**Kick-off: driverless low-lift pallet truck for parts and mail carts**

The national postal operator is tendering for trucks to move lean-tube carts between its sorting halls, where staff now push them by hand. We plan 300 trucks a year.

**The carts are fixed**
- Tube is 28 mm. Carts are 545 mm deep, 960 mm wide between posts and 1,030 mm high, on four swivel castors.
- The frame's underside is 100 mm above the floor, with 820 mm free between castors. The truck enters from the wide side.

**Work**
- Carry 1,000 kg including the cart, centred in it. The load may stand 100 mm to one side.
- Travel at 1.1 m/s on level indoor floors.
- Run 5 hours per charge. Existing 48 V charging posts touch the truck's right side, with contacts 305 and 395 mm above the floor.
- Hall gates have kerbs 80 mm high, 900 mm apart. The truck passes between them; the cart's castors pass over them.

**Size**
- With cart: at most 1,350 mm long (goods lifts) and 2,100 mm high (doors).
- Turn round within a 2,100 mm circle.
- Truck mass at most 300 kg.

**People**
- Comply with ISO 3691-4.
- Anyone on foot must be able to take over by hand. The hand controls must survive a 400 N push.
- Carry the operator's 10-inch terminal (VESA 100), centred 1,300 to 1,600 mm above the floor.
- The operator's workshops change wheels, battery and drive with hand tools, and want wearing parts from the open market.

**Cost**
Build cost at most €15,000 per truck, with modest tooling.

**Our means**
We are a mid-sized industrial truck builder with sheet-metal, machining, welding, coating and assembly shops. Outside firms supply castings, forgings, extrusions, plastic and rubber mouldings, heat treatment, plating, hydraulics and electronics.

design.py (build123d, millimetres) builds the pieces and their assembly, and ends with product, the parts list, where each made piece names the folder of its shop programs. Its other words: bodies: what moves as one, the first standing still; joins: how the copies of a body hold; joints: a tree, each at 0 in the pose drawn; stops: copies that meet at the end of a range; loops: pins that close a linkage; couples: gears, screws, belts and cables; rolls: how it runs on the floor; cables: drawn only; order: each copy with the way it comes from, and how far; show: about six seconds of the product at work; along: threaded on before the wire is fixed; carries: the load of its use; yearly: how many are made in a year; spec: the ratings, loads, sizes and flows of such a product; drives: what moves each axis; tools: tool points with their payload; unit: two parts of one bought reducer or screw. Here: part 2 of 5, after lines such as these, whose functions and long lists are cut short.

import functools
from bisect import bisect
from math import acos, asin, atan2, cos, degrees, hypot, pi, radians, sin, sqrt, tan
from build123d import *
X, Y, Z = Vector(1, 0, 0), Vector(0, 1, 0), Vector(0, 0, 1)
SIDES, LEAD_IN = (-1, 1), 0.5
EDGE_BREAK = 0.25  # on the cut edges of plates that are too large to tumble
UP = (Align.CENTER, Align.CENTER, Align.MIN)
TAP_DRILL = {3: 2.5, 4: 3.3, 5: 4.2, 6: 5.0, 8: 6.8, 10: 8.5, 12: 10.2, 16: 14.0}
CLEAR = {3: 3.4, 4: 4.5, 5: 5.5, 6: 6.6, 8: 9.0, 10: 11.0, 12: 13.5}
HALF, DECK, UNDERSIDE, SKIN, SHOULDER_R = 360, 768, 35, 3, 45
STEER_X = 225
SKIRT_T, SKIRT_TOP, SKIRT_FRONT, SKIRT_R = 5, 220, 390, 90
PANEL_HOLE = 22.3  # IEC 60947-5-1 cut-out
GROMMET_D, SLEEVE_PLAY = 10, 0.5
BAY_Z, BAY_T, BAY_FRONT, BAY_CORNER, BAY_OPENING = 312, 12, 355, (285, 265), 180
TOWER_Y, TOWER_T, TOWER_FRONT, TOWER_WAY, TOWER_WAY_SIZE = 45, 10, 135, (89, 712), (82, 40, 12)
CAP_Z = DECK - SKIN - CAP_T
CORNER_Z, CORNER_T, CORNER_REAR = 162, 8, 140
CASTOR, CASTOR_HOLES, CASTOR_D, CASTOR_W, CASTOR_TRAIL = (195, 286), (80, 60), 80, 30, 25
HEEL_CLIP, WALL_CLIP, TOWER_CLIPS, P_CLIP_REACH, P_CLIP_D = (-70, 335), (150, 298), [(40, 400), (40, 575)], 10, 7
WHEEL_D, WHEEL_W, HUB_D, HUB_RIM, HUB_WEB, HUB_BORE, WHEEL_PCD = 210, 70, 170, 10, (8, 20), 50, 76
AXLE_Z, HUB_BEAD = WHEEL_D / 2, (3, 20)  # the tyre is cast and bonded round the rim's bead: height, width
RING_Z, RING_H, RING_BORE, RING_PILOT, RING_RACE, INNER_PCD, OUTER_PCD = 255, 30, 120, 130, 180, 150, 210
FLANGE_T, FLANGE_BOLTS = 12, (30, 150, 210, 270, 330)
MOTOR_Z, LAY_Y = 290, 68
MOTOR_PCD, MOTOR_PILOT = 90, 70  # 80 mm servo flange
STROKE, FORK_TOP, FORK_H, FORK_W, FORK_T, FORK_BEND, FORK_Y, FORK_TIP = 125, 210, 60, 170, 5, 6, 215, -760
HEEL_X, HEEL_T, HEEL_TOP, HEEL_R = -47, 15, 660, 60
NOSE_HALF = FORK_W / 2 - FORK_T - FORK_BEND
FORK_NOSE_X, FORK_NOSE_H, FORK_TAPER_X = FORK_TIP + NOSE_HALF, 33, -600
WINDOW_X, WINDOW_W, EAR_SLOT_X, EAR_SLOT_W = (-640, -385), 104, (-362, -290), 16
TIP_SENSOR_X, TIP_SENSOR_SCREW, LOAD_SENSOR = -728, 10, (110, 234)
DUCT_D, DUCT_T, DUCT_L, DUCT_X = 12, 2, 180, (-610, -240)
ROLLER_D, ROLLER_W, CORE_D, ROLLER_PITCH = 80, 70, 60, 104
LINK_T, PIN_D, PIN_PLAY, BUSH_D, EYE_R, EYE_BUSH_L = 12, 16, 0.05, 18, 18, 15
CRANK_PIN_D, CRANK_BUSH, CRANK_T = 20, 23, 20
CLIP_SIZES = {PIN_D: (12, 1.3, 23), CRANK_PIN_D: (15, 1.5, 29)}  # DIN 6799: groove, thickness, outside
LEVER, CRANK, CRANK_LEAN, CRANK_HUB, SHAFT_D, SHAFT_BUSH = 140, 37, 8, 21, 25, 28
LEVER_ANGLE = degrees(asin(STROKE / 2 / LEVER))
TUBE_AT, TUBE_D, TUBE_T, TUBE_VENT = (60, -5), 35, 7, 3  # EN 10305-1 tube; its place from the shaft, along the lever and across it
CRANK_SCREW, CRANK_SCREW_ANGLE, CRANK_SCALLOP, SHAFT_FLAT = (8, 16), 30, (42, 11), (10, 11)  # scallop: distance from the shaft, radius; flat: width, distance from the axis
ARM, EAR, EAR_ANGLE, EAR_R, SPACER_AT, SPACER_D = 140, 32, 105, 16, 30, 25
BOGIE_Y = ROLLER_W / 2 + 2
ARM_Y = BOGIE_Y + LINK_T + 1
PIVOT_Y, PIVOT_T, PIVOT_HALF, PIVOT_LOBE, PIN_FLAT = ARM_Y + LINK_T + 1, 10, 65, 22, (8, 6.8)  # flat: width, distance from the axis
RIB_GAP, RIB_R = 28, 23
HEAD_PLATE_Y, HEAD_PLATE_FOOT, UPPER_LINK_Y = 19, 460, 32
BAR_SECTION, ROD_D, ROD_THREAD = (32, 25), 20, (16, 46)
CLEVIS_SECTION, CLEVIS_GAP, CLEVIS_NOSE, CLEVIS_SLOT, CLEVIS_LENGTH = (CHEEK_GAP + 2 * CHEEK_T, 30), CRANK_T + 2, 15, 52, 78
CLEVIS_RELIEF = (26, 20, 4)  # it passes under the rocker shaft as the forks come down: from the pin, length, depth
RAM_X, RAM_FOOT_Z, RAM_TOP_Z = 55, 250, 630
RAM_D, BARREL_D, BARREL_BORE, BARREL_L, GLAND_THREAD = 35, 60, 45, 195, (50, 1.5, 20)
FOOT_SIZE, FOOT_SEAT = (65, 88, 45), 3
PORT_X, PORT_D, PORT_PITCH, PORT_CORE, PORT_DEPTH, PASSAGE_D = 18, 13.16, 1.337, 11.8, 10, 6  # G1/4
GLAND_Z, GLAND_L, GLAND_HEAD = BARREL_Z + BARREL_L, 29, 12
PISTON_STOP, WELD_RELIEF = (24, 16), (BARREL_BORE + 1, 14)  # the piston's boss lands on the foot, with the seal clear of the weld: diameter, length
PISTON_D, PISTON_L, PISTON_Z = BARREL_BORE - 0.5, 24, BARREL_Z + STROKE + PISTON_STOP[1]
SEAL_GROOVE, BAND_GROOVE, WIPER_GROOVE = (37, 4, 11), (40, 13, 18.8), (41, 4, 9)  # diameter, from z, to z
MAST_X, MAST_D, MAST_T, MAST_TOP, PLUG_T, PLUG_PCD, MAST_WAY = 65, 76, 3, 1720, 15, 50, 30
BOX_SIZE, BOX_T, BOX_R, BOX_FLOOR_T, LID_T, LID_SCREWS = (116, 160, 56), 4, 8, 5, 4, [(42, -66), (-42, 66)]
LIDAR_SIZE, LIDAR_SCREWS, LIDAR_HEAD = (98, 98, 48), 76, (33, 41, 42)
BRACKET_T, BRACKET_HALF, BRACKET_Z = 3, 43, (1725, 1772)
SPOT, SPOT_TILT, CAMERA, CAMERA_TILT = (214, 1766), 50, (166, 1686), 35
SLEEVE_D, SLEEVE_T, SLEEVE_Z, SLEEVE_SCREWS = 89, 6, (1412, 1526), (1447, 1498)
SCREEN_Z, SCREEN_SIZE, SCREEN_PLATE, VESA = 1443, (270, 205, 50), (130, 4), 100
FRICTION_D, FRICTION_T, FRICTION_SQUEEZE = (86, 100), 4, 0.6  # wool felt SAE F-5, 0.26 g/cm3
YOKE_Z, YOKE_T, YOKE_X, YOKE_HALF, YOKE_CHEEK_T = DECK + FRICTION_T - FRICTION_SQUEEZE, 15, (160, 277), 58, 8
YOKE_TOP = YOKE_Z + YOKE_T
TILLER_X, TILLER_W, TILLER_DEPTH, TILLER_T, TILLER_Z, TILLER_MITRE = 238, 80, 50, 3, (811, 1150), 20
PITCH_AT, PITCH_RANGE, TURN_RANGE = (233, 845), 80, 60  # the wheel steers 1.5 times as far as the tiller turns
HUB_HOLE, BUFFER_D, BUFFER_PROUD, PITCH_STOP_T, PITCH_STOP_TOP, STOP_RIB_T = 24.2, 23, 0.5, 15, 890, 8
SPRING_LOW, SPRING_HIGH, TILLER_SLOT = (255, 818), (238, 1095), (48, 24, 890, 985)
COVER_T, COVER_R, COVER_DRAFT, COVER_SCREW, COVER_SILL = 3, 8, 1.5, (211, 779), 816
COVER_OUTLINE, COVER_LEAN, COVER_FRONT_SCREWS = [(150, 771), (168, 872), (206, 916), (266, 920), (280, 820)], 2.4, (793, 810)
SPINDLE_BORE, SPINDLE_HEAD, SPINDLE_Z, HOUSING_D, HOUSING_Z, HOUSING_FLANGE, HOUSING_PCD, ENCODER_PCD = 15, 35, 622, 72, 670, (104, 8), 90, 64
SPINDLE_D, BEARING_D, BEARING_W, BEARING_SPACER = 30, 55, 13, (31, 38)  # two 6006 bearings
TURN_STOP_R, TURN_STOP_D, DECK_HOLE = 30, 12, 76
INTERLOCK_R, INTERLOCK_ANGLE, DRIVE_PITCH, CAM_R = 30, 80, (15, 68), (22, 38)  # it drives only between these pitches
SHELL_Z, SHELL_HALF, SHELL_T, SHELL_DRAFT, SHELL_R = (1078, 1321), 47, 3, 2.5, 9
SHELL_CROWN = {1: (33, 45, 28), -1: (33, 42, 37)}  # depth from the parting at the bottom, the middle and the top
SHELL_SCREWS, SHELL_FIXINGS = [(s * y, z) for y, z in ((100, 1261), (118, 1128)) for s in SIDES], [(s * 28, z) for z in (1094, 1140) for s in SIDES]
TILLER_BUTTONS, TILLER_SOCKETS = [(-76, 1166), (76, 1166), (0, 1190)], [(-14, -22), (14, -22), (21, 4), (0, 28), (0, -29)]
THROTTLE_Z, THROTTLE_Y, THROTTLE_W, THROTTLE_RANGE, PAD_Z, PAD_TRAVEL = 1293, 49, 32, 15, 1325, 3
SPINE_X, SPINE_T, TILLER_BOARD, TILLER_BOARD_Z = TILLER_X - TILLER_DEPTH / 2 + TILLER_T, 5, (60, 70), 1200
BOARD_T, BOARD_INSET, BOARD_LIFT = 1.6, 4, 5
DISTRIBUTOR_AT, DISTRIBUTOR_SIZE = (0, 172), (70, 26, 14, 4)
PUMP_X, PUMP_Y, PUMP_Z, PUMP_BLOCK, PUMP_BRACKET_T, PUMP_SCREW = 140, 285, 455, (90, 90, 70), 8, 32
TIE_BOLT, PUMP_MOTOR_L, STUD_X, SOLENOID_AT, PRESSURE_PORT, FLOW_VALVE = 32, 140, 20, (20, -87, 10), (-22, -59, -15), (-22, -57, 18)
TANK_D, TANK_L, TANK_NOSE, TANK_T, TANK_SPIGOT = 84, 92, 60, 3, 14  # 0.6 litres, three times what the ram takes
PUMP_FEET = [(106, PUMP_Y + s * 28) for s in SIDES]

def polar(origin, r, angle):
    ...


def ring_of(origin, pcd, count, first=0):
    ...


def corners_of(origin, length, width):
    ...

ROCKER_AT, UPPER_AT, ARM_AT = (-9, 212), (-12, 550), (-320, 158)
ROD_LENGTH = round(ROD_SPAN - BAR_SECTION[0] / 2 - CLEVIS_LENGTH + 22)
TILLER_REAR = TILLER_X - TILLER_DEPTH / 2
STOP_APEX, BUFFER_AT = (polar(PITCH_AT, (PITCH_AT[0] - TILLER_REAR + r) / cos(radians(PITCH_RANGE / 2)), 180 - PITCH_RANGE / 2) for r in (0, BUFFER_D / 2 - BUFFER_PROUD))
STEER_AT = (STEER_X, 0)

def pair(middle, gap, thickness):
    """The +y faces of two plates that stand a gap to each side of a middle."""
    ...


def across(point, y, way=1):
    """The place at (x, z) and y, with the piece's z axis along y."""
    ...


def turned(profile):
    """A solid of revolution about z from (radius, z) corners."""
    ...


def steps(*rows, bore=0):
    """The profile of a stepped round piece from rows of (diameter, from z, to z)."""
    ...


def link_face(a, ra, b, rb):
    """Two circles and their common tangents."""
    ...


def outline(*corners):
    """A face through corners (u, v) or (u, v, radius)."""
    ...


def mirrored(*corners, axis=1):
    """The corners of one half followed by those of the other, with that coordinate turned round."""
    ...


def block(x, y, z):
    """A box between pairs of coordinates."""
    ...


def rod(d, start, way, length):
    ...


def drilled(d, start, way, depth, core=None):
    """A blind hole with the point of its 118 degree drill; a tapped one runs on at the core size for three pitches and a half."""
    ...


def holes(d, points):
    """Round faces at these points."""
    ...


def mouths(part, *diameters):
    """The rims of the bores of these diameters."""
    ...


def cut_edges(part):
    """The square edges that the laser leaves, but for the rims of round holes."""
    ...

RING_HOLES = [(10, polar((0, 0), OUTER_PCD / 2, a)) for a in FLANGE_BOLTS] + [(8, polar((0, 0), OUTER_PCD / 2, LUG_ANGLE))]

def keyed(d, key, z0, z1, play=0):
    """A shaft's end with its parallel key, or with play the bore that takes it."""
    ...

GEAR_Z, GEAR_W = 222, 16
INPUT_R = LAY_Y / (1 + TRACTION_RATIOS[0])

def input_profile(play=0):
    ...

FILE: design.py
def lay_profile(play=0):
    return steps((19 + 2 * play, AXLE_Z + 44 - play, GEAR_Z - play), (2 * (LAY_Y - INPUT_R) - 0.5 + 2 * play, GEAR_Z - play, GEAR_Z + GEAR_W + play))


def output_profile(play=0):
    return steps((45 + 2 * play, 36 - play, LAY_Y + 10 - play), (120 + 2 * play, LAY_Y + 10 - play, LAY_Y + 24 + play), (35 + 2 * play, LAY_Y + 24 + play, 104 + play))


def make_gearbox():
    """About the steering axis, from the floor."""
    under = RING_Z - FLANGE_T
    with BuildPart() as part:
        with BuildSketch(Plane.XY.offset(under)):
            Circle(116)
            add(holes(CLEAR[10], [p for d, p in RING_HOLES[:-1]]), mode=Mode.SUBTRACT)
        extrude(amount=FLANGE_T)
        add(turned(steps((RING_RACE + 0.06, RING_Z, RING_Z + 2.5), (106, RING_Z + 2.5, MOTOR_Z))))  # its spigot centres it in the gear ring
        with BuildSketch(Plane.XY.offset(GEAR_Z - 7)):
            add(link_face((0, 0), 50, (0, LAY_Y), 62))
        extrude(amount=under - GEAR_Z + 7)
        with BuildSketch(Plane.XZ.offset(-42)):
            add(link_face((0, AXLE_Z), 68, (0, 200), 40))
        extrude(amount=-68)
        add([turned(input_profile(0.05)), Pos(0, LAY_Y) * turned(lay_profile(0.05)), across((0, AXLE_Z), 0) * turned(output_profile(0.05))], mode=Mode.SUBTRACT)
        add([rod(10, (0, INPUT_R, GEAR_Z), Z, GEAR_W), rod(10, (0, LAY_Y + 9, AXLE_Z + 46), Z, 12)], mode=Mode.SUBTRACT)  # where the gears mesh
        add([rod(MOTOR_PILOT, (0, 0, MOTOR_Z), -Z, 3.5), rod(26, (0, 0, MOTOR_Z), -Z, 6)] + [rod(5, (*p, MOTOR_Z), -Z, 14) for p in ring_of((0, 0), MOTOR_PCD, 4, 45)], mode=Mode.SUBTRACT)
        add([rod(16, (0, 110, z), Y, 5) for z in (AXLE_Z - 48, AXLE_Z + 85)])  # drain plug and breather
    return part.part


def make_gearbox_input():
    with BuildPart() as part:
        add(turned(input_profile()))
        add(keyed(19, 6, MOTOR_Z - 35, MOTOR_Z, 0.005), mode=Mode.SUBTRACT)
    return part.part


def make_gearbox_layshaft():
    return turned(lay_profile())


def make_gearbox_output():
    with BuildPart() as part:
        add(turned(output_profile()))
        add(turned(steps((HUB_BORE - 0.03, HUB_WEB[0] + 2, HUB_WEB[1]), (100, HUB_WEB[1], 36))))
        add([rod(10, (*p, HUB_WEB[1]), Z, 16) for p in ring_of((0, 0), WHEEL_PCD, 4, 45)], mode=Mode.SUBTRACT)
    return part.part


def rim_bead():
    return turned(steps((HUB_D + 2 * HUB_BEAD[0], -HUB_BEAD[1] / 2, HUB_BEAD[1] / 2), bore=HUB_D - HUB_RIM))


def make_wheel_hub():
    half, inner = WHEEL_W / 2, HUB_D / 2 - HUB_RIM
    with BuildPart() as part:
        add(turned([(HUB_BORE / 2, HUB_WEB[0]), (inner, HUB_WEB[0]), (inner, -half), (HUB_D / 2, -half), (HUB_D / 2, half), (inner, half), (inner, HUB_WEB[1]), (HUB_BORE / 2 + 0.5, HUB_WEB[1]), (HUB_BORE / 2, HUB_WEB[1] - 0.5)]))
        add(rim_bead())
        with Locations(*ring_of((0, 0), WHEEL_PCD, 4, 45)):
            Hole(CLEAR[10] / 2)
    return part.part


def tread(bore, d, width, edge):
    with BuildPart() as part:
        with BuildSketch(Plane.XZ):
            add(outline((bore / 2, -width / 2), (d / 2, -width / 2, edge), (d / 2, width / 2, edge), (bore / 2, width / 2)))
        revolve(axis=Axis.Z)
    return part.part


def make_drive_tyre():
    with BuildPart() as part:
        add(tread(HUB_D, WHEEL_D, WHEEL_W, 8))
        add(rim_bead(), mode=Mode.SUBTRACT)
    return part.part


def make_castor_plate():
    """The castor's parts hang from z = 0."""
    with BuildPart() as part:
        with BuildSketch():
            RectangleRounded(CASTOR_HOLES[0] + 20, CASTOR_HOLES[1] + 20, 8)
            add(holes(CLEAR[8], corners_of((0, 0), *CASTOR_HOLES)), mode=Mode.SUBTRACT)
        extrude(amount=-6)
        add(turned(steps((34, -40, -34), (24, -34, -16), (64, -16, -6))))
    return part.part


def make_castor_fork():
    axle = (-CASTOR_TRAIL, CASTOR_D / 2 - CORNER_Z)
    with BuildPart() as part:
        add(turned(steps((56, -78, -70), (48, -70, -26), (62, -26, -16.05))))  # swivel head and spring pot
        add(turned(steps((34.1, -40.05, -33.95), (24.1, -33.95, -16))), mode=Mode.SUBTRACT)
        for y in pair(0, CASTOR_W / 2 + 1, 4):
            with BuildSketch(Plane.XZ.offset(-y)):
                add(outline((-26, -72), (axle[0] - 16, axle[1] - 12, 10), (axle[0] + 14, axle[1] - 12, 10), (18, -72)))
            extrude(amount=4)
        add(rod(12, (axle[0], -CASTOR_W / 2 - 8, axle[1]), Y, CASTOR_W + 16))
    return part.part


def make_castor_wheel():
    return tread(12.1, CASTOR_D, CASTOR_W, 5)


# ---------------------------------------------------------------- Fork frame and lift

FORK_BOTTOM, HEEL_FRONT = FORK_TOP - FORK_H, HEEL_X + HEEL_T
FORK_WAY = (FORK_W / 2 - FORK_T - DUCT_D / 2, FORK_TOP - 16)
HEEL_WAYS = [(s * (FORK_Y - FORK_WAY[0]), FORK_WAY[1]) for s in SIDES]
DISTRIBUTOR_SCREWS = [(DISTRIBUTOR_AT[0] + s * (DISTRIBUTOR_SIZE[0] / 2 + 6), DISTRIBUTOR_AT[1]) for s in SIDES]
TIP_SCREWS = [(TIP_SENSOR_X + s * TIP_SENSOR_SCREW, 0) for s in SIDES]


def make_fork(brushed=True):
    half, bend = FORK_W / 2, FORK_TOP - FORK_T - FORK_BEND
    with BuildPart() as part:
        with BuildSketch(Plane.YZ.offset(FORK_NOSE_X + 10)):
            add(outline(*mirrored((half, 0), (half, FORK_TOP, FORK_BEND + FORK_T), axis=0)))
            add(outline(*mirrored((half - FORK_T, 0), (half - FORK_T, FORK_TOP - FORK_T, FORK_BEND), axis=0)), mode=Mode.SUBTRACT)
        extrude(amount=HEEL_X - FORK_NOSE_X - 10)
        with BuildSketch(Plane.XZ):
            lobe = ARM_AT[1] - PIVOT_LOBE
            add(outline((FORK_NOSE_X, 0), (FORK_NOSE_X, FORK_TOP - FORK_T - FORK_NOSE_H), (FORK_TAPER_X, FORK_BOTTOM, 100), (ARM_AT[0] - 55, FORK_BOTTOM, 20), (ARM_AT[0] - 18, lobe, 20), (ARM_AT[0] + 18, lobe, 20), (ARM_AT[0] + 55, FORK_BOTTOM, 20), (0, FORK_BOTTOM), (0, 0)))
            add(holes(PIN_D, [ARM_AT]))
        extrude(amount=half, both=True, mode=Mode.SUBTRACT)
        with BuildSketch(Plane.XY.offset(FORK_TOP)):
            add(outline(*mirrored((FORK_NOSE_X, NOSE_HALF), (FORK_NOSE_X + 10, NOSE_HALF))))
            add(holes(2 * NOSE_HALF, [(FORK_NOSE_X, 0)]))
        extrude(amount=-FORK_T)
        with BuildSketch(Plane.XY.offset(FORK_TOP)):
            add(outline(*mirrored(*[(x, WINDOW_W / 2, 12) for x in WINDOW_X])))
            with Locations(*[(sum(EAR_SLOT_X) / 2, s * (ARM_Y + LINK_T / 2)) for s in SIDES]):
                RectangleRounded(EAR_SLOT_X[1] - EAR_SLOT_X[0], EAR_SLOT_W, 3)
        extrude(amount=-FORK_T, mode=Mode.SUBTRACT)
        with Locations(*[(*p, FORK_TOP) for p in TIP_SCREWS]):
            CounterSinkHole(CLEAR[4] / 2, 4.48, counter_sink_angle=90)
        if brushed:  # the round tip and the channel, each up to the corner between them
            square, edges = part.part, cut_edges(part.part)
            tip = [edge for edge in edges if edge.center().X < FORK_NOSE_X + 9]
            chamfer([edge for edge in edges if edge not in tip], EDGE_BREAK)
            add(square.chamfer(EDGE_BREAK, None, tip), mode=Mode.INTERSECT)
    return part.part


def make_fork_nose():
    r = NOSE_HALF - 3
    with BuildPart() as part:
        with BuildSketch():
            for radius, mode in ((r, Mode.ADD), (r - FORK_T, Mode.SUBTRACT)):
                add(link_face((0, 0), radius, (40, 0), radius), mode=mode)
            add(outline(*mirrored((24, NOSE_HALF), (FORK_W, NOSE_HALF))), mode=Mode.SUBTRACT)
        extrude(amount=FORK_NOSE_H)
        add(rod(12, (0, 0, FORK_NOSE_H - 14), -X, NOSE_HALF), mode=Mode.SUBTRACT)
    return part.part


def make_cable_duct():
    with BuildPart() as part:
        with BuildSketch():
            Circle(DUCT_D / 2)
            Circle(DUCT_D / 2 - DUCT_T, mode=Mode.SUBTRACT)
        extrude(amount=DUCT_L)
    return part.part


def make_pivot_plate():
    """About the fork pin; it takes the rod's 22 kN into the fork's deck, and shuts in the ear pin."""
    top = FORK_TOP - FORK_T - ARM_AT[1]
    with BuildPart() as part:
        with BuildSketch():
            add(outline(*mirrored((PIVOT_HALF, top), (PIVOT_HALF, top - 15, 10), (PIVOT_LOBE - 2, -PIVOT_LOBE, 15), axis=0)))
            Circle(PIN_D / 2, mode=Mode.SUBTRACT)
        extrude(amount=PIVOT_T)
        add(rod(5, (0, -PIVOT_LOBE, PIVOT_T / 2), Y, PIVOT_LOBE), mode=Mode.SUBTRACT)
    return part.part


def make_heel_plate(brushed=True):
    """It needs no ribs up its front, so that 32 mm stay open between it and the housing, where fingers could get in."""
    with BuildPart() as part:
        with BuildSketch():
            add(outline(*mirrored((FORK_Y + FORK_W / 2, FORK_BOTTOM), (FORK_Y + FORK_W / 2, HEEL_TOP, HEEL_R), axis=0)))
            with Locations(*[(s * FORK_Y, FORK_BOTTOM) for s in SIDES]):
                RectangleRounded(2 * RIB_GAP - 2, 2 * (FORK_H - FORK_T), 4, mode=Mode.SUBTRACT)
            add(holes(12, [LOAD_SENSOR]) + holes(GROMMET_D, HEEL_WAYS), mode=Mode.SUBTRACT)
            add(holes(4, [*DISTRIBUTOR_SCREWS, (HEEL_CLIP[0] - P_CLIP_REACH, HEEL_CLIP[1])]), mode=Mode.SUBTRACT)
        extrude(amount=HEEL_T)
        if brushed:
            chamfer(cut_edges(part.part), EDGE_BREAK)
    return part.part


def make_heel_rib():
    x, z = ROCKER_AT
    with BuildPart() as part:
        with BuildSketch():
            add(outline((HEEL_FRONT, z - RIB_R), (x + RIB_R, z - RIB_R, RIB_R - 1), (x + RIB_R, z + RIB_R, RIB_R - 1), (HEEL_FRONT, z + 40)))
            add(holes(SHAFT_BUSH, [ROCKER_AT]), mode=Mode.SUBTRACT)
        extrude(amount=LINK_T)
        chamfer(mouths(part, SHAFT_BUSH), LEAD_IN)
    return part.part


HEAD_PINS = [UPPER_AT, (RAM_X, RAM_TOP_Z)]


def make_head_plate():
    with BuildPart() as part:
        with BuildSketch():
            add(outline((HEEL_FRONT, HEAD_PLATE_FOOT), (HEEL_FRONT + 6, HEAD_PLATE_FOOT), (12, UPPER_AT[1] - 5, 30), (12, RAM_TOP_Z - 24, 15), (RAM_X + 24, RAM_TOP_Z - 24, 22), (RAM_X + 24, RAM_TOP_Z + 24, 22), (HEEL_FRONT, HEEL_TOP - 5)))
            add(holes(PIN_D, HEAD_PINS), mode=Mode.SUBTRACT)
        extrude(amount=LINK_T)
        chamfer(mouths(part, PIN_D), LEAD_IN)
    return part.part


CRANK_EYE = polar((0, 0), CRANK, LEVER_ANGLE - 90 - CRANK_LEAN)
CRANK_SCREW_WAY = Vector(polar((0, 0), 1, CRANK_SCREW_ANGLE))


def make_bell_crank():
    """A web joins its two eyes. The set screw lies on the hub's unloaded side, and a scallop gives its drill a square start."""
    with BuildPart() as part:
        with BuildSketch():
            add(link_face((0, 0), CRANK_HUB, (LEVER, 0), CRANK_HUB - 1))
            add(link_face((0, 0), CRANK_HUB - 1, CRANK_EYE, CRANK_HUB - 2))
            add(link_face(CRANK_EYE, CRANK_HUB - 2, (LEVER, 0), CRANK_HUB - 1))
            add(holes(SHAFT_D, [(0, 0)]) + holes(CRANK_BUSH, [(LEVER, 0), CRANK_EYE]), mode=Mode.SUBTRACT)
            with Locations(CRANK_SCREW_WAY * CRANK_SCALLOP[0]):
                Circle(CRANK_SCALLOP[1], mode=Mode.SUBTRACT)
        extrude(amount=CRANK_T)
        chamfer(mouths(part, SHAFT_D, CRANK_BUSH), LEAD_IN)
        add(rod(CRANK_SCREW[0], Z * CRANK_T / 2, CRANK_SCREW_WAY, CRANK_SCALLOP[0]), mode=Mode.SUBTRACT)
    return part.part


TUBE_HALF, SHAFT_HALF = FORK_Y - CRANK_T / 2, FORK_Y + RIB_GAP + LINK_T + 0.5


def make_torque_tube():
    """Welded between the bell cranks, it keeps the forks level under a load that stands to one side."""
    with BuildPart() as part:
        with BuildSketch():
            Circle(TUBE_D / 2)
            Circle(TUBE_D / 2 - TUBE_T, mode=Mode.SUBTRACT)
        extrude(amount=TUBE_HALF, both=True)
        add(rod(TUBE_VENT, (0, 0, 0), -Y, TUBE_D), mode=Mode.SUBTRACT)
    return part.part


def make_rocker_shaft():
    """With flats on its -y side for the cranks' set screws."""
    with BuildPart() as part:
        Cylinder((SHAFT_D - 0.03) / 2, 2 * SHAFT_HALF)
        chamfer(part.edges().filter_by(GeomType.CIRCLE), LEAD_IN)
        for s in SIDES:
            add(drilled(8, (0, 0, s * SHAFT_HALF), -s * Z, 16, TAP_DRILL[8]), mode=Mode.SUBTRACT)
            with Locations((0, -SHAFT_FLAT[1], s * FORK_Y)):
                Box(SHAFT_D, SHAFT_D, SHAFT_FLAT[0], align=(Align.CENTER, Align.MAX, Align.CENTER), mode=Mode.SUBTRACT)
    return part.part


def make_upper_link():
    with BuildPart() as part:
        with BuildSketch():
            add(link_face((0, 0), EYE_R, (LEVER, 0), EYE_R))
            add(holes(BUSH_D, [(0, 0), (LEVER, 0)]), mode=Mode.SUBTRACT)
        extrude(amount=LINK_T)
        chamfer(mouths(part, BUSH_D), LEAD_IN)
    return part.part


ARM_EAR, EAR_WAY = polar((0, 0), EAR, -EAR_ANGLE), Vector(polar((0, 0), 1, -EAR_ANGLE))


def make_arm_plate():
    with BuildPart() as part:
        with BuildSketch():
            add(link_face((0, 0), EYE_R, (ARM, 0), EYE_R))
            add(link_face((0, 0), EYE_R - 1, ARM_EAR, EAR_R))
            add(link_face(ARM_EAR, EAR_R, (0.6 * ARM, 0), EYE_R - 4))
            add(holes(BUSH_D, [(0, 0)]) + holes(PIN_D, [ARM_EAR, (ARM, 0)]), mode=Mode.SUBTRACT)
        extrude(amount=LINK_T)
        chamfer(mouths(part, BUSH_D), LEAD_IN)
        add(rod(5, EAR_WAY * EAR + Z * LINK_T / 2, EAR_WAY, EAR_R + 1), mode=Mode.SUBTRACT)  # for the ear pin's set screw
    return part.part


def make_arm_spacer():
    with BuildPart() as part:
        Cylinder(SPACER_D / 2, 2 * ARM_Y)
    return part.part


def make_bogie_plate():
    with BuildPart() as part:
        with BuildSketch():
            SlotCenterToCenter(ROLLER_PITCH, 2 * EYE_R)
            add(holes(BUSH_D, [(0, 0)]) + holes(PIN_D, [(s * ROLLER_PITCH / 2, 0) for s in SIDES]), mode=Mode.SUBTRACT)
        extrude(amount=LINK_T)
        chamfer(mouths(part, BUSH_D, PIN_D), LEAD_IN)
        add([rod(5, (s * ROLLER_PITCH / 2, 0, LINK_T / 2), s * X, EYE_R + 1) for s in SIDES], mode=Mode.SUBTRACT)  # for the axles' set screws
    return part.part


ROLLER_SEAT = ROLLER_W / 2 - 14  # two 6204 bearings
AXLE_HALF = BOGIE_Y + LINK_T
AXLE_COLLAR, COLLAR_HALF, AXLE_SEAT, AXLE_END = 25, ROLLER_SEAT - 0.2, 19.99, PIN_D - 0.03  # the inner rings stand still, so they slide on and float
CORE_BORE = [(24, ROLLER_W / 2), (23.49, ROLLER_W / 2 - 0.5), (23.49, ROLLER_SEAT), (21, ROLLER_SEAT)]


def make_roller_axle():
    shoulders = [(AXLE_COLLAR / 2, COLLAR_HALF), (AXLE_SEAT / 2, COLLAR_HALF), (AXLE_SEAT / 2, BOGIE_Y - LEAD_IN), (AXLE_SEAT / 2 - LEAD_IN, BOGIE_Y), (AXLE_END / 2, BOGIE_Y)]
    return turned(mirrored(*shoulders, (AXLE_END / 2, AXLE_HALF - 1), (AXLE_END / 2 - LEAD_IN, AXLE_HALF), (0, AXLE_HALF)))


def make_roller_core():
    return turned(mirrored((CORE_D / 2, ROLLER_W / 2), *CORE_BORE))


def make_roller_tread():
    return tread(CORE_D, ROLLER_D, ROLLER_W, 4)


EYE_LENGTH = 2 * ARM_Y - 2


def make_rod_eye():
    with BuildPart() as part:
        Box(*BAR_SECTION, EYE_LENGTH)
        Hole(BUSH_D / 2)
        chamfer(mouths(part, BUSH_D), LEAD_IN)
    return part.part


ROD_PROFILE = [(0, 0), (ROD_D / 2, 0), (ROD_D / 2, ROD_LENGTH - ROD_THREAD[1]), (6.5, ROD_LENGTH - ROD_THREAD[1]), (6.5, ROD_LENGTH - ROD_THREAD[1] + 4), (8, ROD_LENGTH - ROD_THREAD[1] + 4), (8, ROD_LENGTH - 1.5), (6.5, ROD_LENGTH), (0, ROD_LENGTH)]


def make_push_rod():
    return turned(ROD_PROFILE)


def make_clevis():
    """Along x, with its pin on the z axis."""
    wide, high = CLEVIS_SECTION
    with BuildPart() as part:
        add(block((-CLEVIS_LENGTH, CLEVIS_NOSE), (-high / 2, high / 2), (-wide / 2, wide / 2)))
        with BuildSketch(Plane.XZ):
            add(outline(*mirrored((CLEVIS_NOSE + 1, CLEVIS_GAP / 2), (-CLEVIS_SLOT, CLEVIS_GAP / 2, 6.5))))
        extrude(amount=high, both=True, mode=Mode.SUBTRACT)
        with Locations((-CLEVIS_RELIEF[0], high / 2)):
            Box(*CLEVIS_RELIEF[1:], wide, align=(Align.CENTER, Align.MAX, Align.CENTER), mode=Mode.SUBTRACT)
        Hole(CRANK_PIN_D / 2)
        add(rod(ROD_THREAD[0], (-CLEVIS_LENGTH, 0, 0), X, CLEVIS_LENGTH - CLEVIS_SLOT + 6), mode=Mode.SUBTRACT)
    return part.part


PIN_GRIPS = {"Arm pin": 2 * (ARM_Y + LINK_T), "Tower pin": 2 * (TOWER_Y + TOWER_T), "Tiller pin": TILLER_W + 2 + 2 * YOKE_CHEEK_T,
             "Link pin": 2 * (UPPER_LINK_Y + LINK_T), "Ram pin": 2 * (HEAD_PLATE_Y + LINK_T), "Clevis pin": CLEVIS_SECTION[0]}
PIN_END, PIN_FLOAT = 3, 0.5
FORK_PIN_L, EAR_PIN_L, PIN_SCREW_Y = FORK_W - 1, 2 * (ARM_Y + LINK_T), PIVOT_Y + PIVOT_T / 2


def pin_d(name):
    return CRANK_PIN_D if name == "Clevis pin" else PIN_D


def pin_sizes(name):
    """From a pin's middle: where its clip's groove begins and ends, and its end."""
    groove, width = PIN_GRIPS[name] / 2 + PIN_FLOAT, CLIP_SIZES[pin_d(name)][1] + 0.05
    return groove, groove + width, groove + width + PIN_END


def make_pin(name):
    r, root, (groove, land, end) = (pin_d(name) - PIN_PLAY) / 2, CLIP_SIZES[pin_d(name)][0] / 2, pin_sizes(name)
    return turned(mirrored((r, groove), (root, groove), (root, land), (r, land), (r, end - 1), (r - 1, end), (0, end)))


def make_flush_pin(length, flats=()):
    """A plain pin, with flats on its -y side for set screws."""
    with BuildPart() as part:
        Cylinder((PIN_D - PIN_PLAY) / 2, length)
        chamfer(part.edges().filter_by(GeomType.CIRCLE), 1)
        for z in flats:
            with Locations((0, -PIN_FLAT[1], z)):
                Box(PIN_D, PIN_D, PIN_FLAT[0], align=(Align.CENTER, Align.MAX, Align.CENTER), mode=Mode.SUBTRACT)
    return part.part


def make_fork_pin():
    return make_flush_pin(FORK_PIN_L, [s * PIN_SCREW_Y for s in SIDES])


def make_ear_pin():
    return make_flush_pin(EAR_PIN_L)


def make_ram_foot():
    bottom = -FOOT_SIZE[2] / 2
    with BuildPart() as part:
        Box(*FOOT_SIZE)
        add([rod(PIN_D, (0, -FOOT_SIZE[1] / 2, 0), Y, FOOT_SIZE[1]), rod(BARREL_D + 0.2, (0, 0, -bottom), -Z, FOOT_SEAT)], mode=Mode.SUBTRACT)
        add([rod(PORT_D, (PORT_X, 0, bottom), Z, PORT_DEPTH), drilled(PORT_CORE, (PORT_X, 0, bottom), Z, PORT_DEPTH + 5), rod(PASSAGE_D, (PORT_X, 0, bottom), Z, FOOT_SIZE[2])], mode=Mode.SUBTRACT)
    return part.part


GLAND_RELIEF, GLAND_SPANNER, BREATHER = (47.5, -3, 0), 50, (3, BARREL_L - GLAND_L - 3)
THREAD_END = BARREL_L - GLAND_THREAD[2]
BARREL_RELIEF = (GLAND_THREAD[0] + 0.5, THREAD_END - 3, THREAD_END)
BARREL_FOOT = [(BARREL_BORE / 2, WELD_RELIEF[1] + 2), (WELD_RELIEF[0] / 2, WELD_RELIEF[1]), (WELD_RELIEF[0] / 2, 0)]


def make_ram_barrel():
    with BuildPart() as part:
        add(turned([(BARREL_D / 2, 0), (BARREL_D / 2, BARREL_L), (GLAND_THREAD[0] / 2, BARREL_L), (GLAND_THREAD[0] / 2, BARREL_RELIEF[1]), (BARREL_BORE / 2 + 1, BARREL_RELIEF[1]), (BARREL_BORE / 2, BARREL_RELIEF[1] - 3), *BARREL_FOOT]))
        add([turned(steps(BARREL_RELIEF)), rod(BREATHER[0], (0, 0, BREATHER[1]), X, BARREL_D)], mode=Mode.SUBTRACT)
    return part.part


GLAND_BORE, GLAND_SPIGOT = RAM_D + 0.06, BARREL_BORE - 0.06
GLAND_OUTSIDE = [(GLAND_SPIGOT / 2 - LEAD_IN, -GLAND_L), (GLAND_SPIGOT / 2, LEAD_IN - GLAND_L), (GLAND_SPIGOT / 2, -18), (GLAND_THREAD[0] / 2 - 1, -18), (GLAND_THREAD[0] / 2, -17), (GLAND_THREAD[0] / 2, 0), (BARREL_D / 2, 0), (BARREL_D / 2, GLAND_HEAD)]


def make_ram_gland():
    with BuildPart() as part:
        add(turned([(GLAND_BORE / 2, -GLAND_L), *GLAND_OUTSIDE, (GLAND_BORE / 2, GLAND_HEAD)]))
        add([turned(steps(WIPER_GROOVE)), turned(steps((BARREL_D, *GLAND_RELIEF[1:]), bore=GLAND_RELIEF[0]))], mode=Mode.SUBTRACT)
        add([drilled(4, (s * GLAND_SPANNER / 2, 0, GLAND_HEAD), -Z, 5) for s in SIDES], mode=Mode.SUBTRACT)
    return part.part


PISTON_ROD_L, CENTRE_HOLE = RAM_TOP_Z + 20 - PISTON_Z, 4
PISTON_BOSS = [(PISTON_STOP[0] / 2, -PISTON_STOP[1]), (PISTON_STOP[0] / 2, 0), (PISTON_D / 2 - 1, 0), (PISTON_D / 2, 1)]
PISTON_PROFILE = [*PISTON_BOSS, (PISTON_D / 2, PISTON_L), (RAM_D / 2, PISTON_L), (RAM_D / 2, PISTON_ROD_L - 4), (RAM_D / 2 - 1.5, PISTON_ROD_L)]


def make_piston_rod():
    with BuildPart() as part:
        add(turned([(0, -PISTON_STOP[1]), *PISTON_PROFILE, (CENTRE_HOLE * tan(radians(30)), PISTON_ROD_L), (0, PISTON_ROD_L - CENTRE_HOLE)]))
        add([turned(steps((BARREL_D, z0, z1), bore=root)) for root, z0, z1 in (SEAL_GROOVE, BAND_GROOVE)], mode=Mode.SUBTRACT)
        add(rod(PIN_D, (0, -RAM_D, RAM_TOP_Z - PISTON_Z), Y, 2 * RAM_D), mode=Mode.SUBTRACT)
    return part.part


def make_lip_seal(groove, face):
    """It fills its groove, and its lip presses on the face of that diameter."""
    root, z0, z1 = groove
    return turned([(face / 2, z0 + 0.4), (root / 2, z0 + 0.4), (root / 2, z1), (face / 2, z1), (face / 2 + (0.5 if face > root else -0.4), z0 + 1.5)])


def make_port_fitting():
    """The burst valve in it shuts at 4 l/min, and holds the load if the hose fails."""
    with BuildPart() as part:
        add(turned(steps((PORT_D, -7, 0), (12, 0, 24))))
        with BuildSketch():
            RegularPolygon(9.5, 6, major_radius=False)
        extrude(amount=7)
        Hole(3)
    return part.part


def make_pump_bracket():
    t, half, top = PUMP_BRACKET_T, PUMP_BLOCK[1] / 2, PUMP_Z + 35 - BAY_Z - BAY_T
    with BuildPart() as part:
        with BuildSketch(Plane.XZ):
            add(outline((-62, 0), (0, 0, 2.5 * t), (0, top), (-t, top), (-t, t, 1.5 * t), (-62, t)))
        extrude(amount=half, both=True)
        add([rod(CLEAR[8], (x - PUMP_X, y - PUMP_Y, 0), Z, t) for x, y in PUMP_FEET], mode=Mode.SUBTRACT)
        add([rod(8, (0, s * PUMP_SCREW, PUMP_Z - BAY_Z - BAY_T), -X, t) for s in SIDES], mode=Mode.SUBTRACT)
    return part.part


def make_pump_block():
    side, top = PUMP_BLOCK[1] / 2, PUMP_BLOCK[2] / 2
    with BuildPart() as part:
        Box(*PUMP_BLOCK)
        add([rod(d, p, Y, -side - p[1]) for d, p in ((34, SOLENOID_AT), (19, PRESSURE_PORT), (17, FLOW_VALVE))] + [rod(22, (side, 0, 0), X, 16)])  # the last is the relief valve
        add([rod(TANK_D - 2 * TANK_T, (0, 0, -top), -Z, TANK_SPIGOT), rod(48, (0, 0, -top), -Z, 50), rod(26, (0, 0, -top), -Z, 80)])  # spigot, gear pump, strainer
        add([hole for s in SIDES for hole in (rod(CLEAR[8], (-side, s * PUMP_SCREW, 0), X, 2 * side), rod(6, (0, s * TIE_BOLT, top), -Z, 14))], mode=Mode.SUBTRACT)
    return part.part


def make_pump_motor():
    with BuildPart() as part:
        add(turned(steps((86, 0, 12), (80, 12, PUMP_MOTOR_L - 15), (84, PUMP_MOTOR_L - 15, PUMP_MOTOR_L))))
        add([rod(10, (s * STUD_X, 0, PUMP_MOTOR_L), Z, 12) for s in SIDES])
        add([rod(CLEAR[6], (0, s * TIE_BOLT, 0), Z, PUMP_MOTOR_L) for s in SIDES], mode=Mode.SUBTRACT)
    return part.part


def make_oil_tank():
    r = TANK_D / 2
    with BuildPart() as part:
        for wall, mode in ((0, Mode.ADD), (TANK_T, Mode.SUBTRACT)):
            with BuildPart(mode=mode) as body:
                with BuildSketch(Plane.XY.offset(wall - TANK_L)):
                    add(link_face((0, 0), r + 1 - wall, (TANK_NOSE, 0), r + 1 - wall))
                extrude(amount=TANK_L - TANK_SPIGOT - 2 * wall)
                fillet(body.edges().group_by(Axis.Z)[0], 10 - wall)
                add(rod(TANK_D - 2 * wall, (0, 0, 0), -Z, 2 * TANK_SPIGOT))
        add(rod(28, (TANK_NOSE + 14, 0, -TANK_SPIGOT), Z, 22))  # filler and breather cap
        add([turned(steps((TANK_D + 1.6, -11, -2), bore=TANK_D - 1)), rod(9, (r + 4.7, -12, -6.5), Y, 24)])  # band and its worm
    return part.part


# ---------------------------------------------------------------- Mast

MAST_FOOT = DECK - SKIN
SCREEN_WAY_Z = SCREEN_Z - 125


def make_mast():
    with BuildPart() as part:
        add(turned(steps((MAST_D, 0, MAST_TOP - MAST_FOOT), bore=MAST_D - 2 * MAST_T)))
        add(rod(GROMMET_D, (0, 0, SCREEN_WAY_Z - MAST_FOOT), X, MAST_D), mode=Mode.SUBTRACT)
    return part.part


PLUG_D, PLUG_SCREWS = MAST_D - 2 * MAST_T - 0.4, ring_of((0, 0), PLUG_PCD, 4, 45)


def make_mast_plug():
    with BuildPart() as part:
        with BuildSketch():
            Circle(PLUG_D / 2)
            add(holes(MAST_WAY, [(0, 0)]) + holes(8, PLUG_SCREWS), mode=Mode.SUBTRACT)
        extrude(amount=PLUG_T)
    return part.part


BRACKET_SCREWS = [(s * 24, sum(BRACKET_Z) / 2) for s in SIDES]
BOX_FRONT, BOX_MIDDLE, LID_Z = MAST_X + BOX_SIZE[0] / 2, MAST_TOP + BOX_SIZE[2] / 2, MAST_TOP + BOX_SIZE[2]


def make_head_box():
    with BuildPart() as part:
        with BuildSketch():
            RectangleRounded(*BOX_SIZE[:2], BOX_R)
            RectangleRounded(BOX_SIZE[0] - 2 * BOX_T, BOX_SIZE[1] - 2 * BOX_T, BOX_R - BOX_T, mode=Mode.SUBTRACT)
        extrude(amount=BOX_SIZE[2])
        add([rod(4, (0, y, z - MAST_TOP), X, BOX_SIZE[0]) for y, z in BRACKET_SCREWS], mode=Mode.SUBTRACT)
        add([rod(18, (0, 0, BRACKET_SCREWS[0][1] - MAST_TOP), X, BOX_SIZE[0]), rod(PANEL_HOLE, (0, 0, BOX_MIDDLE - MAST_TOP), Y, BOX_SIZE[1])], mode=Mode.SUBTRACT)
    return part.part


FLOOR_WAY_X, LID_WAY = 45, (-10, -63)

def make_head_floor():
    with BuildPart() as part:
        with BuildSketch():
            RectangleRounded(BOX_SIZE[0] - 2 * BOX_T - 0.3, BOX_SIZE[1] - 2 * BOX_T - 0.3, BOX_R - BOX_T)
            add(holes(MAST_WAY, [(0, 0)]) + holes(GROMMET_D, [(FLOOR_WAY_X, 0)]) + holes(CLEAR[8], PLUG_SCREWS) + holes(5, LID_SCREWS), mode=Mode.SUBTRACT)
        extrude(amount=BOX_FLOOR_T)
    return part.part


def make_grommet(length, hole=GROMMET_D, bore=6.5):
    return turned(steps((hole + 0.3, -length, 0), (hole + 3, 0, 1.5), bore=bore))


def make_head_lid():
    with BuildPart() as part:
        with BuildSketch():
            RectangleRounded(*BOX_SIZE[:2], BOX_R)
            add(holes(CLEAR[5], corners_of((0, 0), LIDAR_SCREWS, LIDAR_SCREWS) + LID_SCREWS), mode=Mode.SUBTRACT)
            with Locations(LID_WAY):
                SlotOverall(32, 12, mode=Mode.SUBTRACT)
        extrude(amount=LID_T)
    return part.part


def make_sensor_bracket():
    t, half, (low, high) = BRACKET_T, BRACKET_HALF, BRACKET_Z
    with BuildPart() as part:
        with BuildSketch(Plane.XY.offset(low)):
            add(outline(*mirrored((BOX_FRONT + 2 * t, half + t), (BOX_FRONT, half + t, 2 * t - 0.01))))
            add(outline(*mirrored((BOX_FRONT + 2 * t, half), (BOX_FRONT + t, half, t - 0.01))), mode=Mode.SUBTRACT)
        extrude(amount=high - low)
        for y in pair(0, half, t):
            with BuildSketch(Plane.XZ.offset(-y)):
                add(outline((BOX_FRONT + 2 * t, low), (CAMERA[0] - 18, low, 6), (CAMERA[0] - 12, CAMERA[1] - 12, 9), (CAMERA[0] + 12, CAMERA[1] - 12, 9), (CAMERA[0] + 6, SPOT[1] - 16, 10),
                            (SPOT[0] + 12, SPOT[1] - 12, 9), (SPOT[0] + 12, SPOT[1] + 12, 9), (BOX_FRONT + 30, high), (BOX_FRONT + 2 * t, high)))
                add(holes(CLEAR[6], [SPOT, CAMERA]), mode=Mode.SUBTRACT)
            extrude(amount=t)
        with BuildSketch(Plane.YZ.offset(BOX_FRONT)):
            add(holes(CLEAR[4], BRACKET_SCREWS) + holes(18, [(0, BRACKET_SCREWS[0][1])]))
        extrude(amount=t, mode=Mode.SUBTRACT)
    return part.part


def make_screen_sleeve():
    with BuildPart() as part:
        add(turned(steps((SLEEVE_D, 0, SLEEVE_Z[1] - SLEEVE_Z[0]), bore=SLEEVE_D - 2 * SLEEVE_T)))
        add([rod(6, (0, 0, z - SLEEVE_Z[0]), -X, SLEEVE_D) for z in SLEEVE_SCREWS], mode=Mode.SUBTRACT)
    return part.part


def make_screen_plate():
    with BuildPart() as part:
        with BuildSketch():
            RectangleRounded(SCREEN_PLATE[0], SCREEN_PLATE[0] + 40, 8)
            add(holes(CLEAR[4], corners_of((0, 0), VESA, VESA)), mode=Mode.SUBTRACT)  # VESA 100
        extrude(amount=SCREEN_PLATE[1])
    return part.part


DISPLAY, BEZEL, DISPLAY_RISE = (218, 136), (252, 168), 11


def make_screen_case():
    wide, high, deep = SCREEN_SIZE
    with BuildPart() as part:
        for z, inset in ((0, 14), (16, 2), (deep - 6, 2)):
            with BuildSketch(Plane.XY.offset(z)):
                RectangleRounded(wide - 2 * inset, high - 2 * inset, 8)
        loft(ruled=True)
        with BuildSketch(Plane.XY.offset(deep - 6)):
            with Locations((0, DISPLAY_RISE)):
                Rectangle(*BEZEL)
                Rectangle(*DISPLAY, mode=Mode.SUBTRACT)
        extrude(amount=5)
        add([rod(4, p, Z, 10) for p in corners_of((0, 0), VESA, VESA)], mode=Mode.SUBTRACT)
    return part.part


def make_screen_frame():
    with BuildPart() as part:
        with BuildSketch(Plane.XY.offset(SCREEN_SIZE[2] - 6)):
            RectangleRounded(*SCREEN_SIZE[:2], 8)
            with Locations((0, DISPLAY_RISE)):
                Rectangle(*BEZEL, mode=Mode.SUBTRACT)
        extrude(amount=6)
    return part.part


def make_screen_glass():
    with BuildPart() as part:
        with Locations((0, DISPLAY_RISE, SCREEN_SIZE[2] - 6)):
            Box(DISPLAY[0] - 2.4, DISPLAY[1] - 2.4, 4.5, align=UP)
    return part.part


LIDAR_PLUGS = [(-42, 20), (-42, 32)]


def make_lidar():
    with BuildPart() as part:
        with BuildSketch():
            RectangleRounded(*LIDAR_SIZE[:2], 6)
        extrude(amount=LIDAR_SIZE[2])
        chamfer(part.edges().group_by(Axis.Z)[-1], 2)
        add([rod(11, (x, -LIDAR_SIZE[1] / 2, z), -Y, 19) for x, z in LIDAR_PLUGS])  # elbow plugs
        add([rod(5, p, Z, 10) for p in corners_of((0, 0), LIDAR_SCREWS, LIDAR_SCREWS)], mode=Mode.SUBTRACT)
    return part.part


def make_lidar_window():
    low, high, tall = LIDAR_HEAD
    return turned([(0, 0), (high, 0), (high, 3), (low, 4), (high - 2, tall - 7), (high, tall - 7), (high, tall - 1), (high - 1, tall), (0, tall)])


def make_spot_lamp():
    """It shines along z and tilts about y."""
    with BuildPart() as part:
        with BuildSketch(Plane.XZ):
            add(outline((0, -24), (36, -24, 14), (41, 6), (41, 20, 2), (34, 20), (34, 16), (0, 16)))
        revolve(axis=Axis.Z)
        add(rod(18, (0, -BRACKET_HALF, 0), Y, 2 * BRACKET_HALF))
        add([rod(6, (0, s * BRACKET_HALF, 0), -s * Y, 12) for s in SIDES], mode=Mode.SUBTRACT)
    return part.part


def make_spot_lens():
    with BuildPart() as part:
        with BuildSketch(Plane.XZ):
            with BuildLine():
                Polyline((0, 30), (0, 16), (34, 16), (34, 20))
                ThreePointArc((34, 20), (18, 27.5), (0, 30))
            make_face()
        revolve(axis=Axis.Z)
    return part.part


def make_camera():
    with BuildPart() as part:
        Box(30, 2 * BRACKET_HALF, 34)
        fillet(part.edges().filter_by(Axis.Y), 6)
        add([rod(d, (0, y, 17), -Z, 2) for d, y in ((13, -26), (9, 0), (13, 26))], mode=Mode.SUBTRACT)
        add([rod(6, (0, s * BRACKET_HALF, 0), -s * Y, 12) for s in SIDES], mode=Mode.SUBTRACT)
    return part.part


# ---------------------------------------------------------------- Tiller

TURN_PIN = (STEER_X + TURN_STOP_R, 0)
INTERLOCK_AT = polar(PITCH_AT, INTERLOCK_R, INTERLOCK_ANGLE)


def make_yoke_base():
    with BuildPart() as part:
        with BuildSketch():
            add(outline(*mirrored(*[(x, YOKE_HALF, 8) for x in YOKE_X])))
            add(holes(SPINDLE_HEAD + 0.3, [STEER_AT]) + holes(TURN_STOP_D, [TURN_PIN]), mode=Mode.SUBTRACT)
        extrude(amount=YOKE_T)
        add([drilled(5, (COVER_SCREW[0], s * YOKE_HALF, COVER_SCREW[1] - YOKE_Z), -s * Y, 10, TAP_DRILL[5]) for s in SIDES], mode=Mode.SUBTRACT)
    return part.part


CHEEK_Y, COVER_WAY = TILLER_W / 2 + 1, Vector(cos(radians(COVER_LEAN)), 0, sin(radians(COVER_LEAN)))


def cover_front(z, wall=0):
    """A point of the cover's front face as (x, z), or that far inside it."""
    x, knee = COVER_OUTLINE[-1]
    return polar((x + (knee - z) * tan(radians(COVER_LEAN)), z), -wall, COVER_LEAN)


CHEEK_SCREWS = [Vector(*cover_front(z, COVER_T), YOKE_CHEEK_T / 2) for z in COVER_FRONT_SCREWS]
CHEEK_SCREW_WAY = Vector(polar((0, 0), -1, COVER_LEAN))


def make_yoke_cheek():
    """Its lobe covers the switch in the arm's side while the tiller is in its driving range."""
    (low, high), (start, end), top = CAM_R, (INTERLOCK_ANGLE - pitch for pitch in DRIVE_PITCH), BUFFER_AT[1] + 21
    at = lambda r, angle, radius: (*polar(PITCH_AT, r, angle), radius)
    lobe = [at(low, end, 3), at(high, end, 3), at(high / cos(radians(start - end) / 2), (start + end) / 2, 25), at(high, start, 3), at(low, start, 3)]
    front = [(YOKE_X[1], YOKE_TOP), cover_front(YOKE_TOP + 1.5, COVER_T), (*cover_front(COVER_SILL + 2, COVER_T), 4)]
    with BuildPart() as part:
        with BuildSketch():
            add(outline((172, YOKE_TOP), *front, (268, PITCH_AT[1] - 14, 4), at(low, -20, 5), *lobe, at(low, 100, 8), (BUFFER_AT[0] + 12, top, 10), (BUFFER_AT[0] - 15, top, 16)))
            add(holes(PIN_D, [PITCH_AT, BUFFER_AT]) + holes(12, [SPRING_LOW]), mode=Mode.SUBTRACT)
        extrude(amount=YOKE_CHEEK_T)
        add([drilled(4, point, CHEEK_SCREW_WAY, 9, TAP_DRILL[4]) for point in CHEEK_SCREWS], mode=Mode.SUBTRACT)
    return part.part


PITCH_STOP_Y = CHEEK_Y - PITCH_STOP_T


def make_tiller_stop():
    """The arm's back lands flat on one face when upright and on the other when right down, after the buffer has slowed it"""
    heel = polar(STOP_APEX, 26, 270 - PITCH_RANGE)
    with BuildPart() as part:
        with BuildSketch():
            add(outline((*STOP_APEX, 2), (TILLER_REAR, PITCH_STOP_TOP, 3), (heel[0] + 2, PITCH_STOP_TOP, 15), (*heel, 3)))
            add(holes(PIN_D, [BUFFER_AT]), mode=Mode.SUBTRACT)
        extrude(amount=PITCH_STOP_T)
    return part.part


def make_stop_rib():
    """It backs the arm's wall behind a stop, and sits on the hub"""
    rear, front = TILLER_REAR + TILLER_T, PITCH_AT[0] - 2
    with BuildPart() as part:
        with BuildSketch():
            add(outline((rear, TILLER_Z[0] + 2), (front, TILLER_Z[0] + 8, 3), (front, PITCH_AT[1] + 17), (rear + 10, PITCH_AT[1] + 22, 3), (rear + 10, PITCH_STOP_TOP, 3), (rear, PITCH_STOP_TOP)))
            add(holes(HUB_HOLE, [PITCH_AT]), mode=Mode.SUBTRACT)
        extrude(amount=STOP_RIB_T)
    return part.part


LUG_T, LUG_GAP = 6, 4.5


def make_spring_lug():
    x, z = SPRING_LOW
    with BuildPart() as part:
        with BuildSketch():
            add(outline((x - 10, YOKE_TOP), (x + 13, YOKE_TOP), (x + 10, z + 10, 9), (x - 10, z + 10, 9)))
            add(holes(8, [SPRING_LOW]), mode=Mode.SUBTRACT)
        extrude(amount=LUG_T)
    return part.part


BEARING_SEATS = (HOUSING_Z, CAP_Z - 3 - BEARING_W)
BEARING_GAP = BEARING_SEATS[1] - BEARING_SEATS[0] - BEARING_W
NUT_T, SPINDLE_TAIL, SPINDLE_THREAD, SPINDLE_SEAT = 7, 20, (36, 50), SPINDLE_D - 0.02  # it slides in, and the nut clamps the inner rings on their spacer
SPINDLE_OUTSIDE = [(SPINDLE_TAIL / 2 - 0.5, 0), (SPINDLE_TAIL / 2, 0.5), (SPINDLE_TAIL / 2, SPINDLE_THREAD[0]), (SPINDLE_SEAT / 2 - 1, SPINDLE_THREAD[0]), (SPINDLE_SEAT / 2, SPINDLE_THREAD[0] + 1),
                   (SPINDLE_SEAT / 2, CAP_Z - 3 - SPINDLE_Z), (SPINDLE_HEAD / 2, CAP_Z - 3 - SPINDLE_Z), (SPINDLE_HEAD / 2, YOKE_TOP - SPINDLE_Z)]


def make_bearing_spacer():
    return turned(steps((BEARING_SPACER[1], 0, BEARING_GAP), bore=BEARING_SPACER[0]))


def make_spindle():
    return turned([(SPINDLE_BORE / 2, 0), *SPINDLE_OUTSIDE, (SPINDLE_BORE / 2, YOKE_TOP - SPINDLE_Z)])


HOUSING_L = CAP_Z - HOUSING_Z
SEAT_R, SHOULDER_BORE = (BEARING_D - 0.02) / 2, BEARING_D - 5
HOUSING_BORE = [(SEAT_R + LEAD_IN, 0), (SEAT_R, LEAD_IN), (SEAT_R, BEARING_W), (SHOULDER_BORE / 2, BEARING_W),
                (SHOULDER_BORE / 2, BEARING_W + BEARING_GAP), (SEAT_R, BEARING_W + BEARING_GAP), (SEAT_R, HOUSING_L - LEAD_IN), (SEAT_R + LEAD_IN, HOUSING_L)]


def make_spindle_housing():
    flange, thick = HOUSING_FLANGE
    with BuildPart() as part:
        add(turned(steps((HOUSING_D, 0, HOUSING_L - thick), (flange, HOUSING_L - thick, HOUSING_L))))
        add(turned([(0, 0), *HOUSING_BORE, (0, HOUSING_L)]), mode=Mode.SUBTRACT)
        with Locations(*ring_of((0, 0), HOUSING_PCD, 4, 45)):
            Hole(CLEAR[6] / 2)
        add([drilled(4, p, Z, 10, TAP_DRILL[4]) for p in ring_of((0, 0), ENCODER_PCD, 2)], mode=Mode.SUBTRACT)
    return part.part


def make_lock_nut():
    with BuildPart() as part:
        add(turned(steps((45, 0, NUT_T - 2), (38, NUT_T - 2, NUT_T), bore=SPINDLE_D)))
        with PolarLocations(22.5, 4):
            Box(4, 5, 2 * NUT_T, mode=Mode.SUBTRACT)
    return part.part


def make_turn_encoder():
    """It hangs from z = 0."""
    with BuildPart() as part:
        add(turned(steps((56, -38, -5), (HOUSING_D, -5, 0))))
        add(turned(steps((26.1, -38, -32.05), (36, -32.05, -19.95), (26.1, -19.95, -14), (SHOULDER_BORE, -14, 0))), mode=Mode.SUBTRACT)
        with Locations(*ring_of((0, 0), ENCODER_PCD, 2)):
            Hole(CLEAR[4] / 2)
    return part.part


HUB_COLLAR, HUB_SCREW_Z = 32, -43


def make_turn_encoder_hub():
    with BuildPart() as part:
        add(turned(steps((HUB_COLLAR, -47, -39), (26, -39, -32), (35, -32, -20), (26, -20, -15), bore=SPINDLE_TAIL + 0.04)))
        add(rod(4, (0, 0, HUB_SCREW_Z), X, HUB_COLLAR), mode=Mode.SUBTRACT)
    return part.part


def make_friction_washer():
    return turned(steps((FRICTION_D[1], 0, FRICTION_T), bore=FRICTION_D[0]))


def make_tiller_arm():
    """About the middle of its section, from the floor."""
    wide, narrow, step, top = TILLER_SLOT
    with BuildPart() as part:
        with BuildSketch(Plane.XY.offset(TILLER_Z[0])):
            RectangleRounded(TILLER_DEPTH, TILLER_W, 2 * TILLER_T)
            RectangleRounded(TILLER_DEPTH - 2 * TILLER_T, TILLER_W - 2 * TILLER_T, TILLER_T, mode=Mode.SUBTRACT)
        extrude(amount=TILLER_Z[1] - TILLER_Z[0])
        with BuildSketch(Plane.YZ):
            add(outline(*mirrored((wide / 2, TILLER_Z[0] - 10), (wide / 2, step, 20), (narrow / 2, top, 9), axis=0)))
        extrude(amount=TILLER_DEPTH, mode=Mode.SUBTRACT)
        split(bisect_by=Plane((-TILLER_DEPTH / 2, 0, TILLER_Z[0]), z_dir=(-sin(radians(TILLER_MITRE)), 0, cos(radians(TILLER_MITRE)))))
        with BuildSketch(Plane.XZ):
            add(holes(HUB_HOLE, [(PITCH_AT[0] - TILLER_X, PITCH_AT[1])]) + holes(8, [(SPRING_HIGH[0] - TILLER_X, SPRING_HIGH[1])]))
        extrude(amount=TILLER_W, both=True, mode=Mode.SUBTRACT)
        add([rod(CLEAR[5], (0, y, z), -X, TILLER_DEPTH) for y, z in SHELL_FIXINGS], mode=Mode.SUBTRACT)
        add(rod(12, (INTERLOCK_AT[0] - TILLER_X, 0, INTERLOCK_AT[1]), Y, TILLER_W), mode=Mode.SUBTRACT)
    return part.part


def make_tiller_hub():
    with BuildPart() as part:
        add(turned(steps((24, -TILLER_W / 2 - 0.5, TILLER_W / 2 + 0.5), bore=BUSH_D)))
        chamfer(mouths(part, BUSH_D), LEAD_IN)
    return part.part


def board_holes(size, centre=(0, 0)):
    return corners_of(centre, size[0] - 2 * BOARD_INSET, size[1] - 2 * BOARD_INSET)


MODULE_SCREWS, SPINE_HALF = [(s * 9, THROTTLE_Z) for s in SIDES], TILLER_W / 2 - 2 * TILLER_T


def make_head_spine():
    with BuildPart() as part:
        with BuildSketch():
            add(outline(*mirrored((SPINE_HALF, SHELL_FIXINGS[0][1] - 10, 3), (SPINE_HALF, TILLER_BOARD_Z + 38, 5), (18, TILLER_BOARD_Z + 46, 5), (18, THROTTLE_Z + 16, 5), axis=0)))
            add(holes(3, board_holes(TILLER_BOARD, (0, TILLER_BOARD_Z))) + holes(5, SHELL_FIXINGS) + holes(CLEAR[4], MODULE_SCREWS) + holes(24, [TILLER_BUTTONS[2]]), mode=Mode.SUBTRACT)
        extrude(amount=SPINE_T)
    return part.part


def cover_half(z):
    """Half the cover's width; inside, it bears on the yoke base's upper edge."""
    return YOKE_HALF + COVER_T - (z - YOKE_TOP) * tan(radians(COVER_DRAFT))


def cover_body(wall):
    """The solid under the cover's outside, or with a wall the room in it."""
    (rear, foot), *corners = COVER_OUTLINE
    with BuildPart(mode=Mode.PRIVATE) as body:
        with BuildSketch(Plane.XZ):
            add(outline((rear - 2, foot - 11), *[(*p, 14) for p in corners], cover_front(foot - 11)))
            if wall:
                offset(amount=-wall)
        extrude(amount=2 * YOKE_HALF, both=True)
        with BuildSketch(Plane.YZ):
            add(outline(*mirrored(*[(cover_half(z) - wall, z) for z in (foot - 20, 950)], axis=0)))
        extrude(amount=SKIRT_FRONT, mode=Mode.INTERSECT)
        fillet([e for e in body.edges() if abs(e.center().Y) > 1 and e.center().Z > foot], COVER_R - wall)
        split(bisect_by=Plane.XY.offset(foot))
    return body.part


def cover_slot():
    with BuildPart(mode=Mode.PRIVATE) as slot:
        with BuildSketch(Plane.XY.offset(COVER_SILL)):
            add(outline(*mirrored((TILLER_REAR - 2, TILLER_W / 2 + 1.5), (300, TILLER_W / 2 + 1.5))))
        extrude(amount=130, taper=-1)
    return slot.part


FRONT_SCREWS = [Vector(cover_front(z)[0], s * (CHEEK_Y + YOKE_CHEEK_T / 2), z) for s in SIDES for z in COVER_FRONT_SCREWS]


def make_tiller_cover():
    with BuildPart() as part:
        add(cover_body(0))
        add(cover_body(COVER_T), mode=Mode.SUBTRACT)
        add([cover_slot(), rod(CLEAR[5], (COVER_SCREW[0], -2 * YOKE_HALF, COVER_SCREW[1]), Y, 4 * YOKE_HALF)], mode=Mode.SUBTRACT)
        add([rod(CLEAR[4], point + COVER_WAY, -COVER_WAY, COVER_T + 2) for point in FRONT_SCREWS], mode=Mode.SUBTRACT)
    return part.part


def crown_face(side, wall):
    """The head's section in (x, z), from behind the parting to that far under its crown."""
    low, high = SHELL_Z
    with BuildSketch(mode=Mode.PRIVATE) as face:
        with BuildLine():
            crown = ThreePointArc(*[(d - wall, z) for d, z in zip(SHELL_CROWN[side], (low - 1, (low + high) / 2, high + 1))])
            Polyline(crown @ 1, (-20, high + 1), (-20, low - 1), crown @ 0)
        make_face()
    return face.sketch
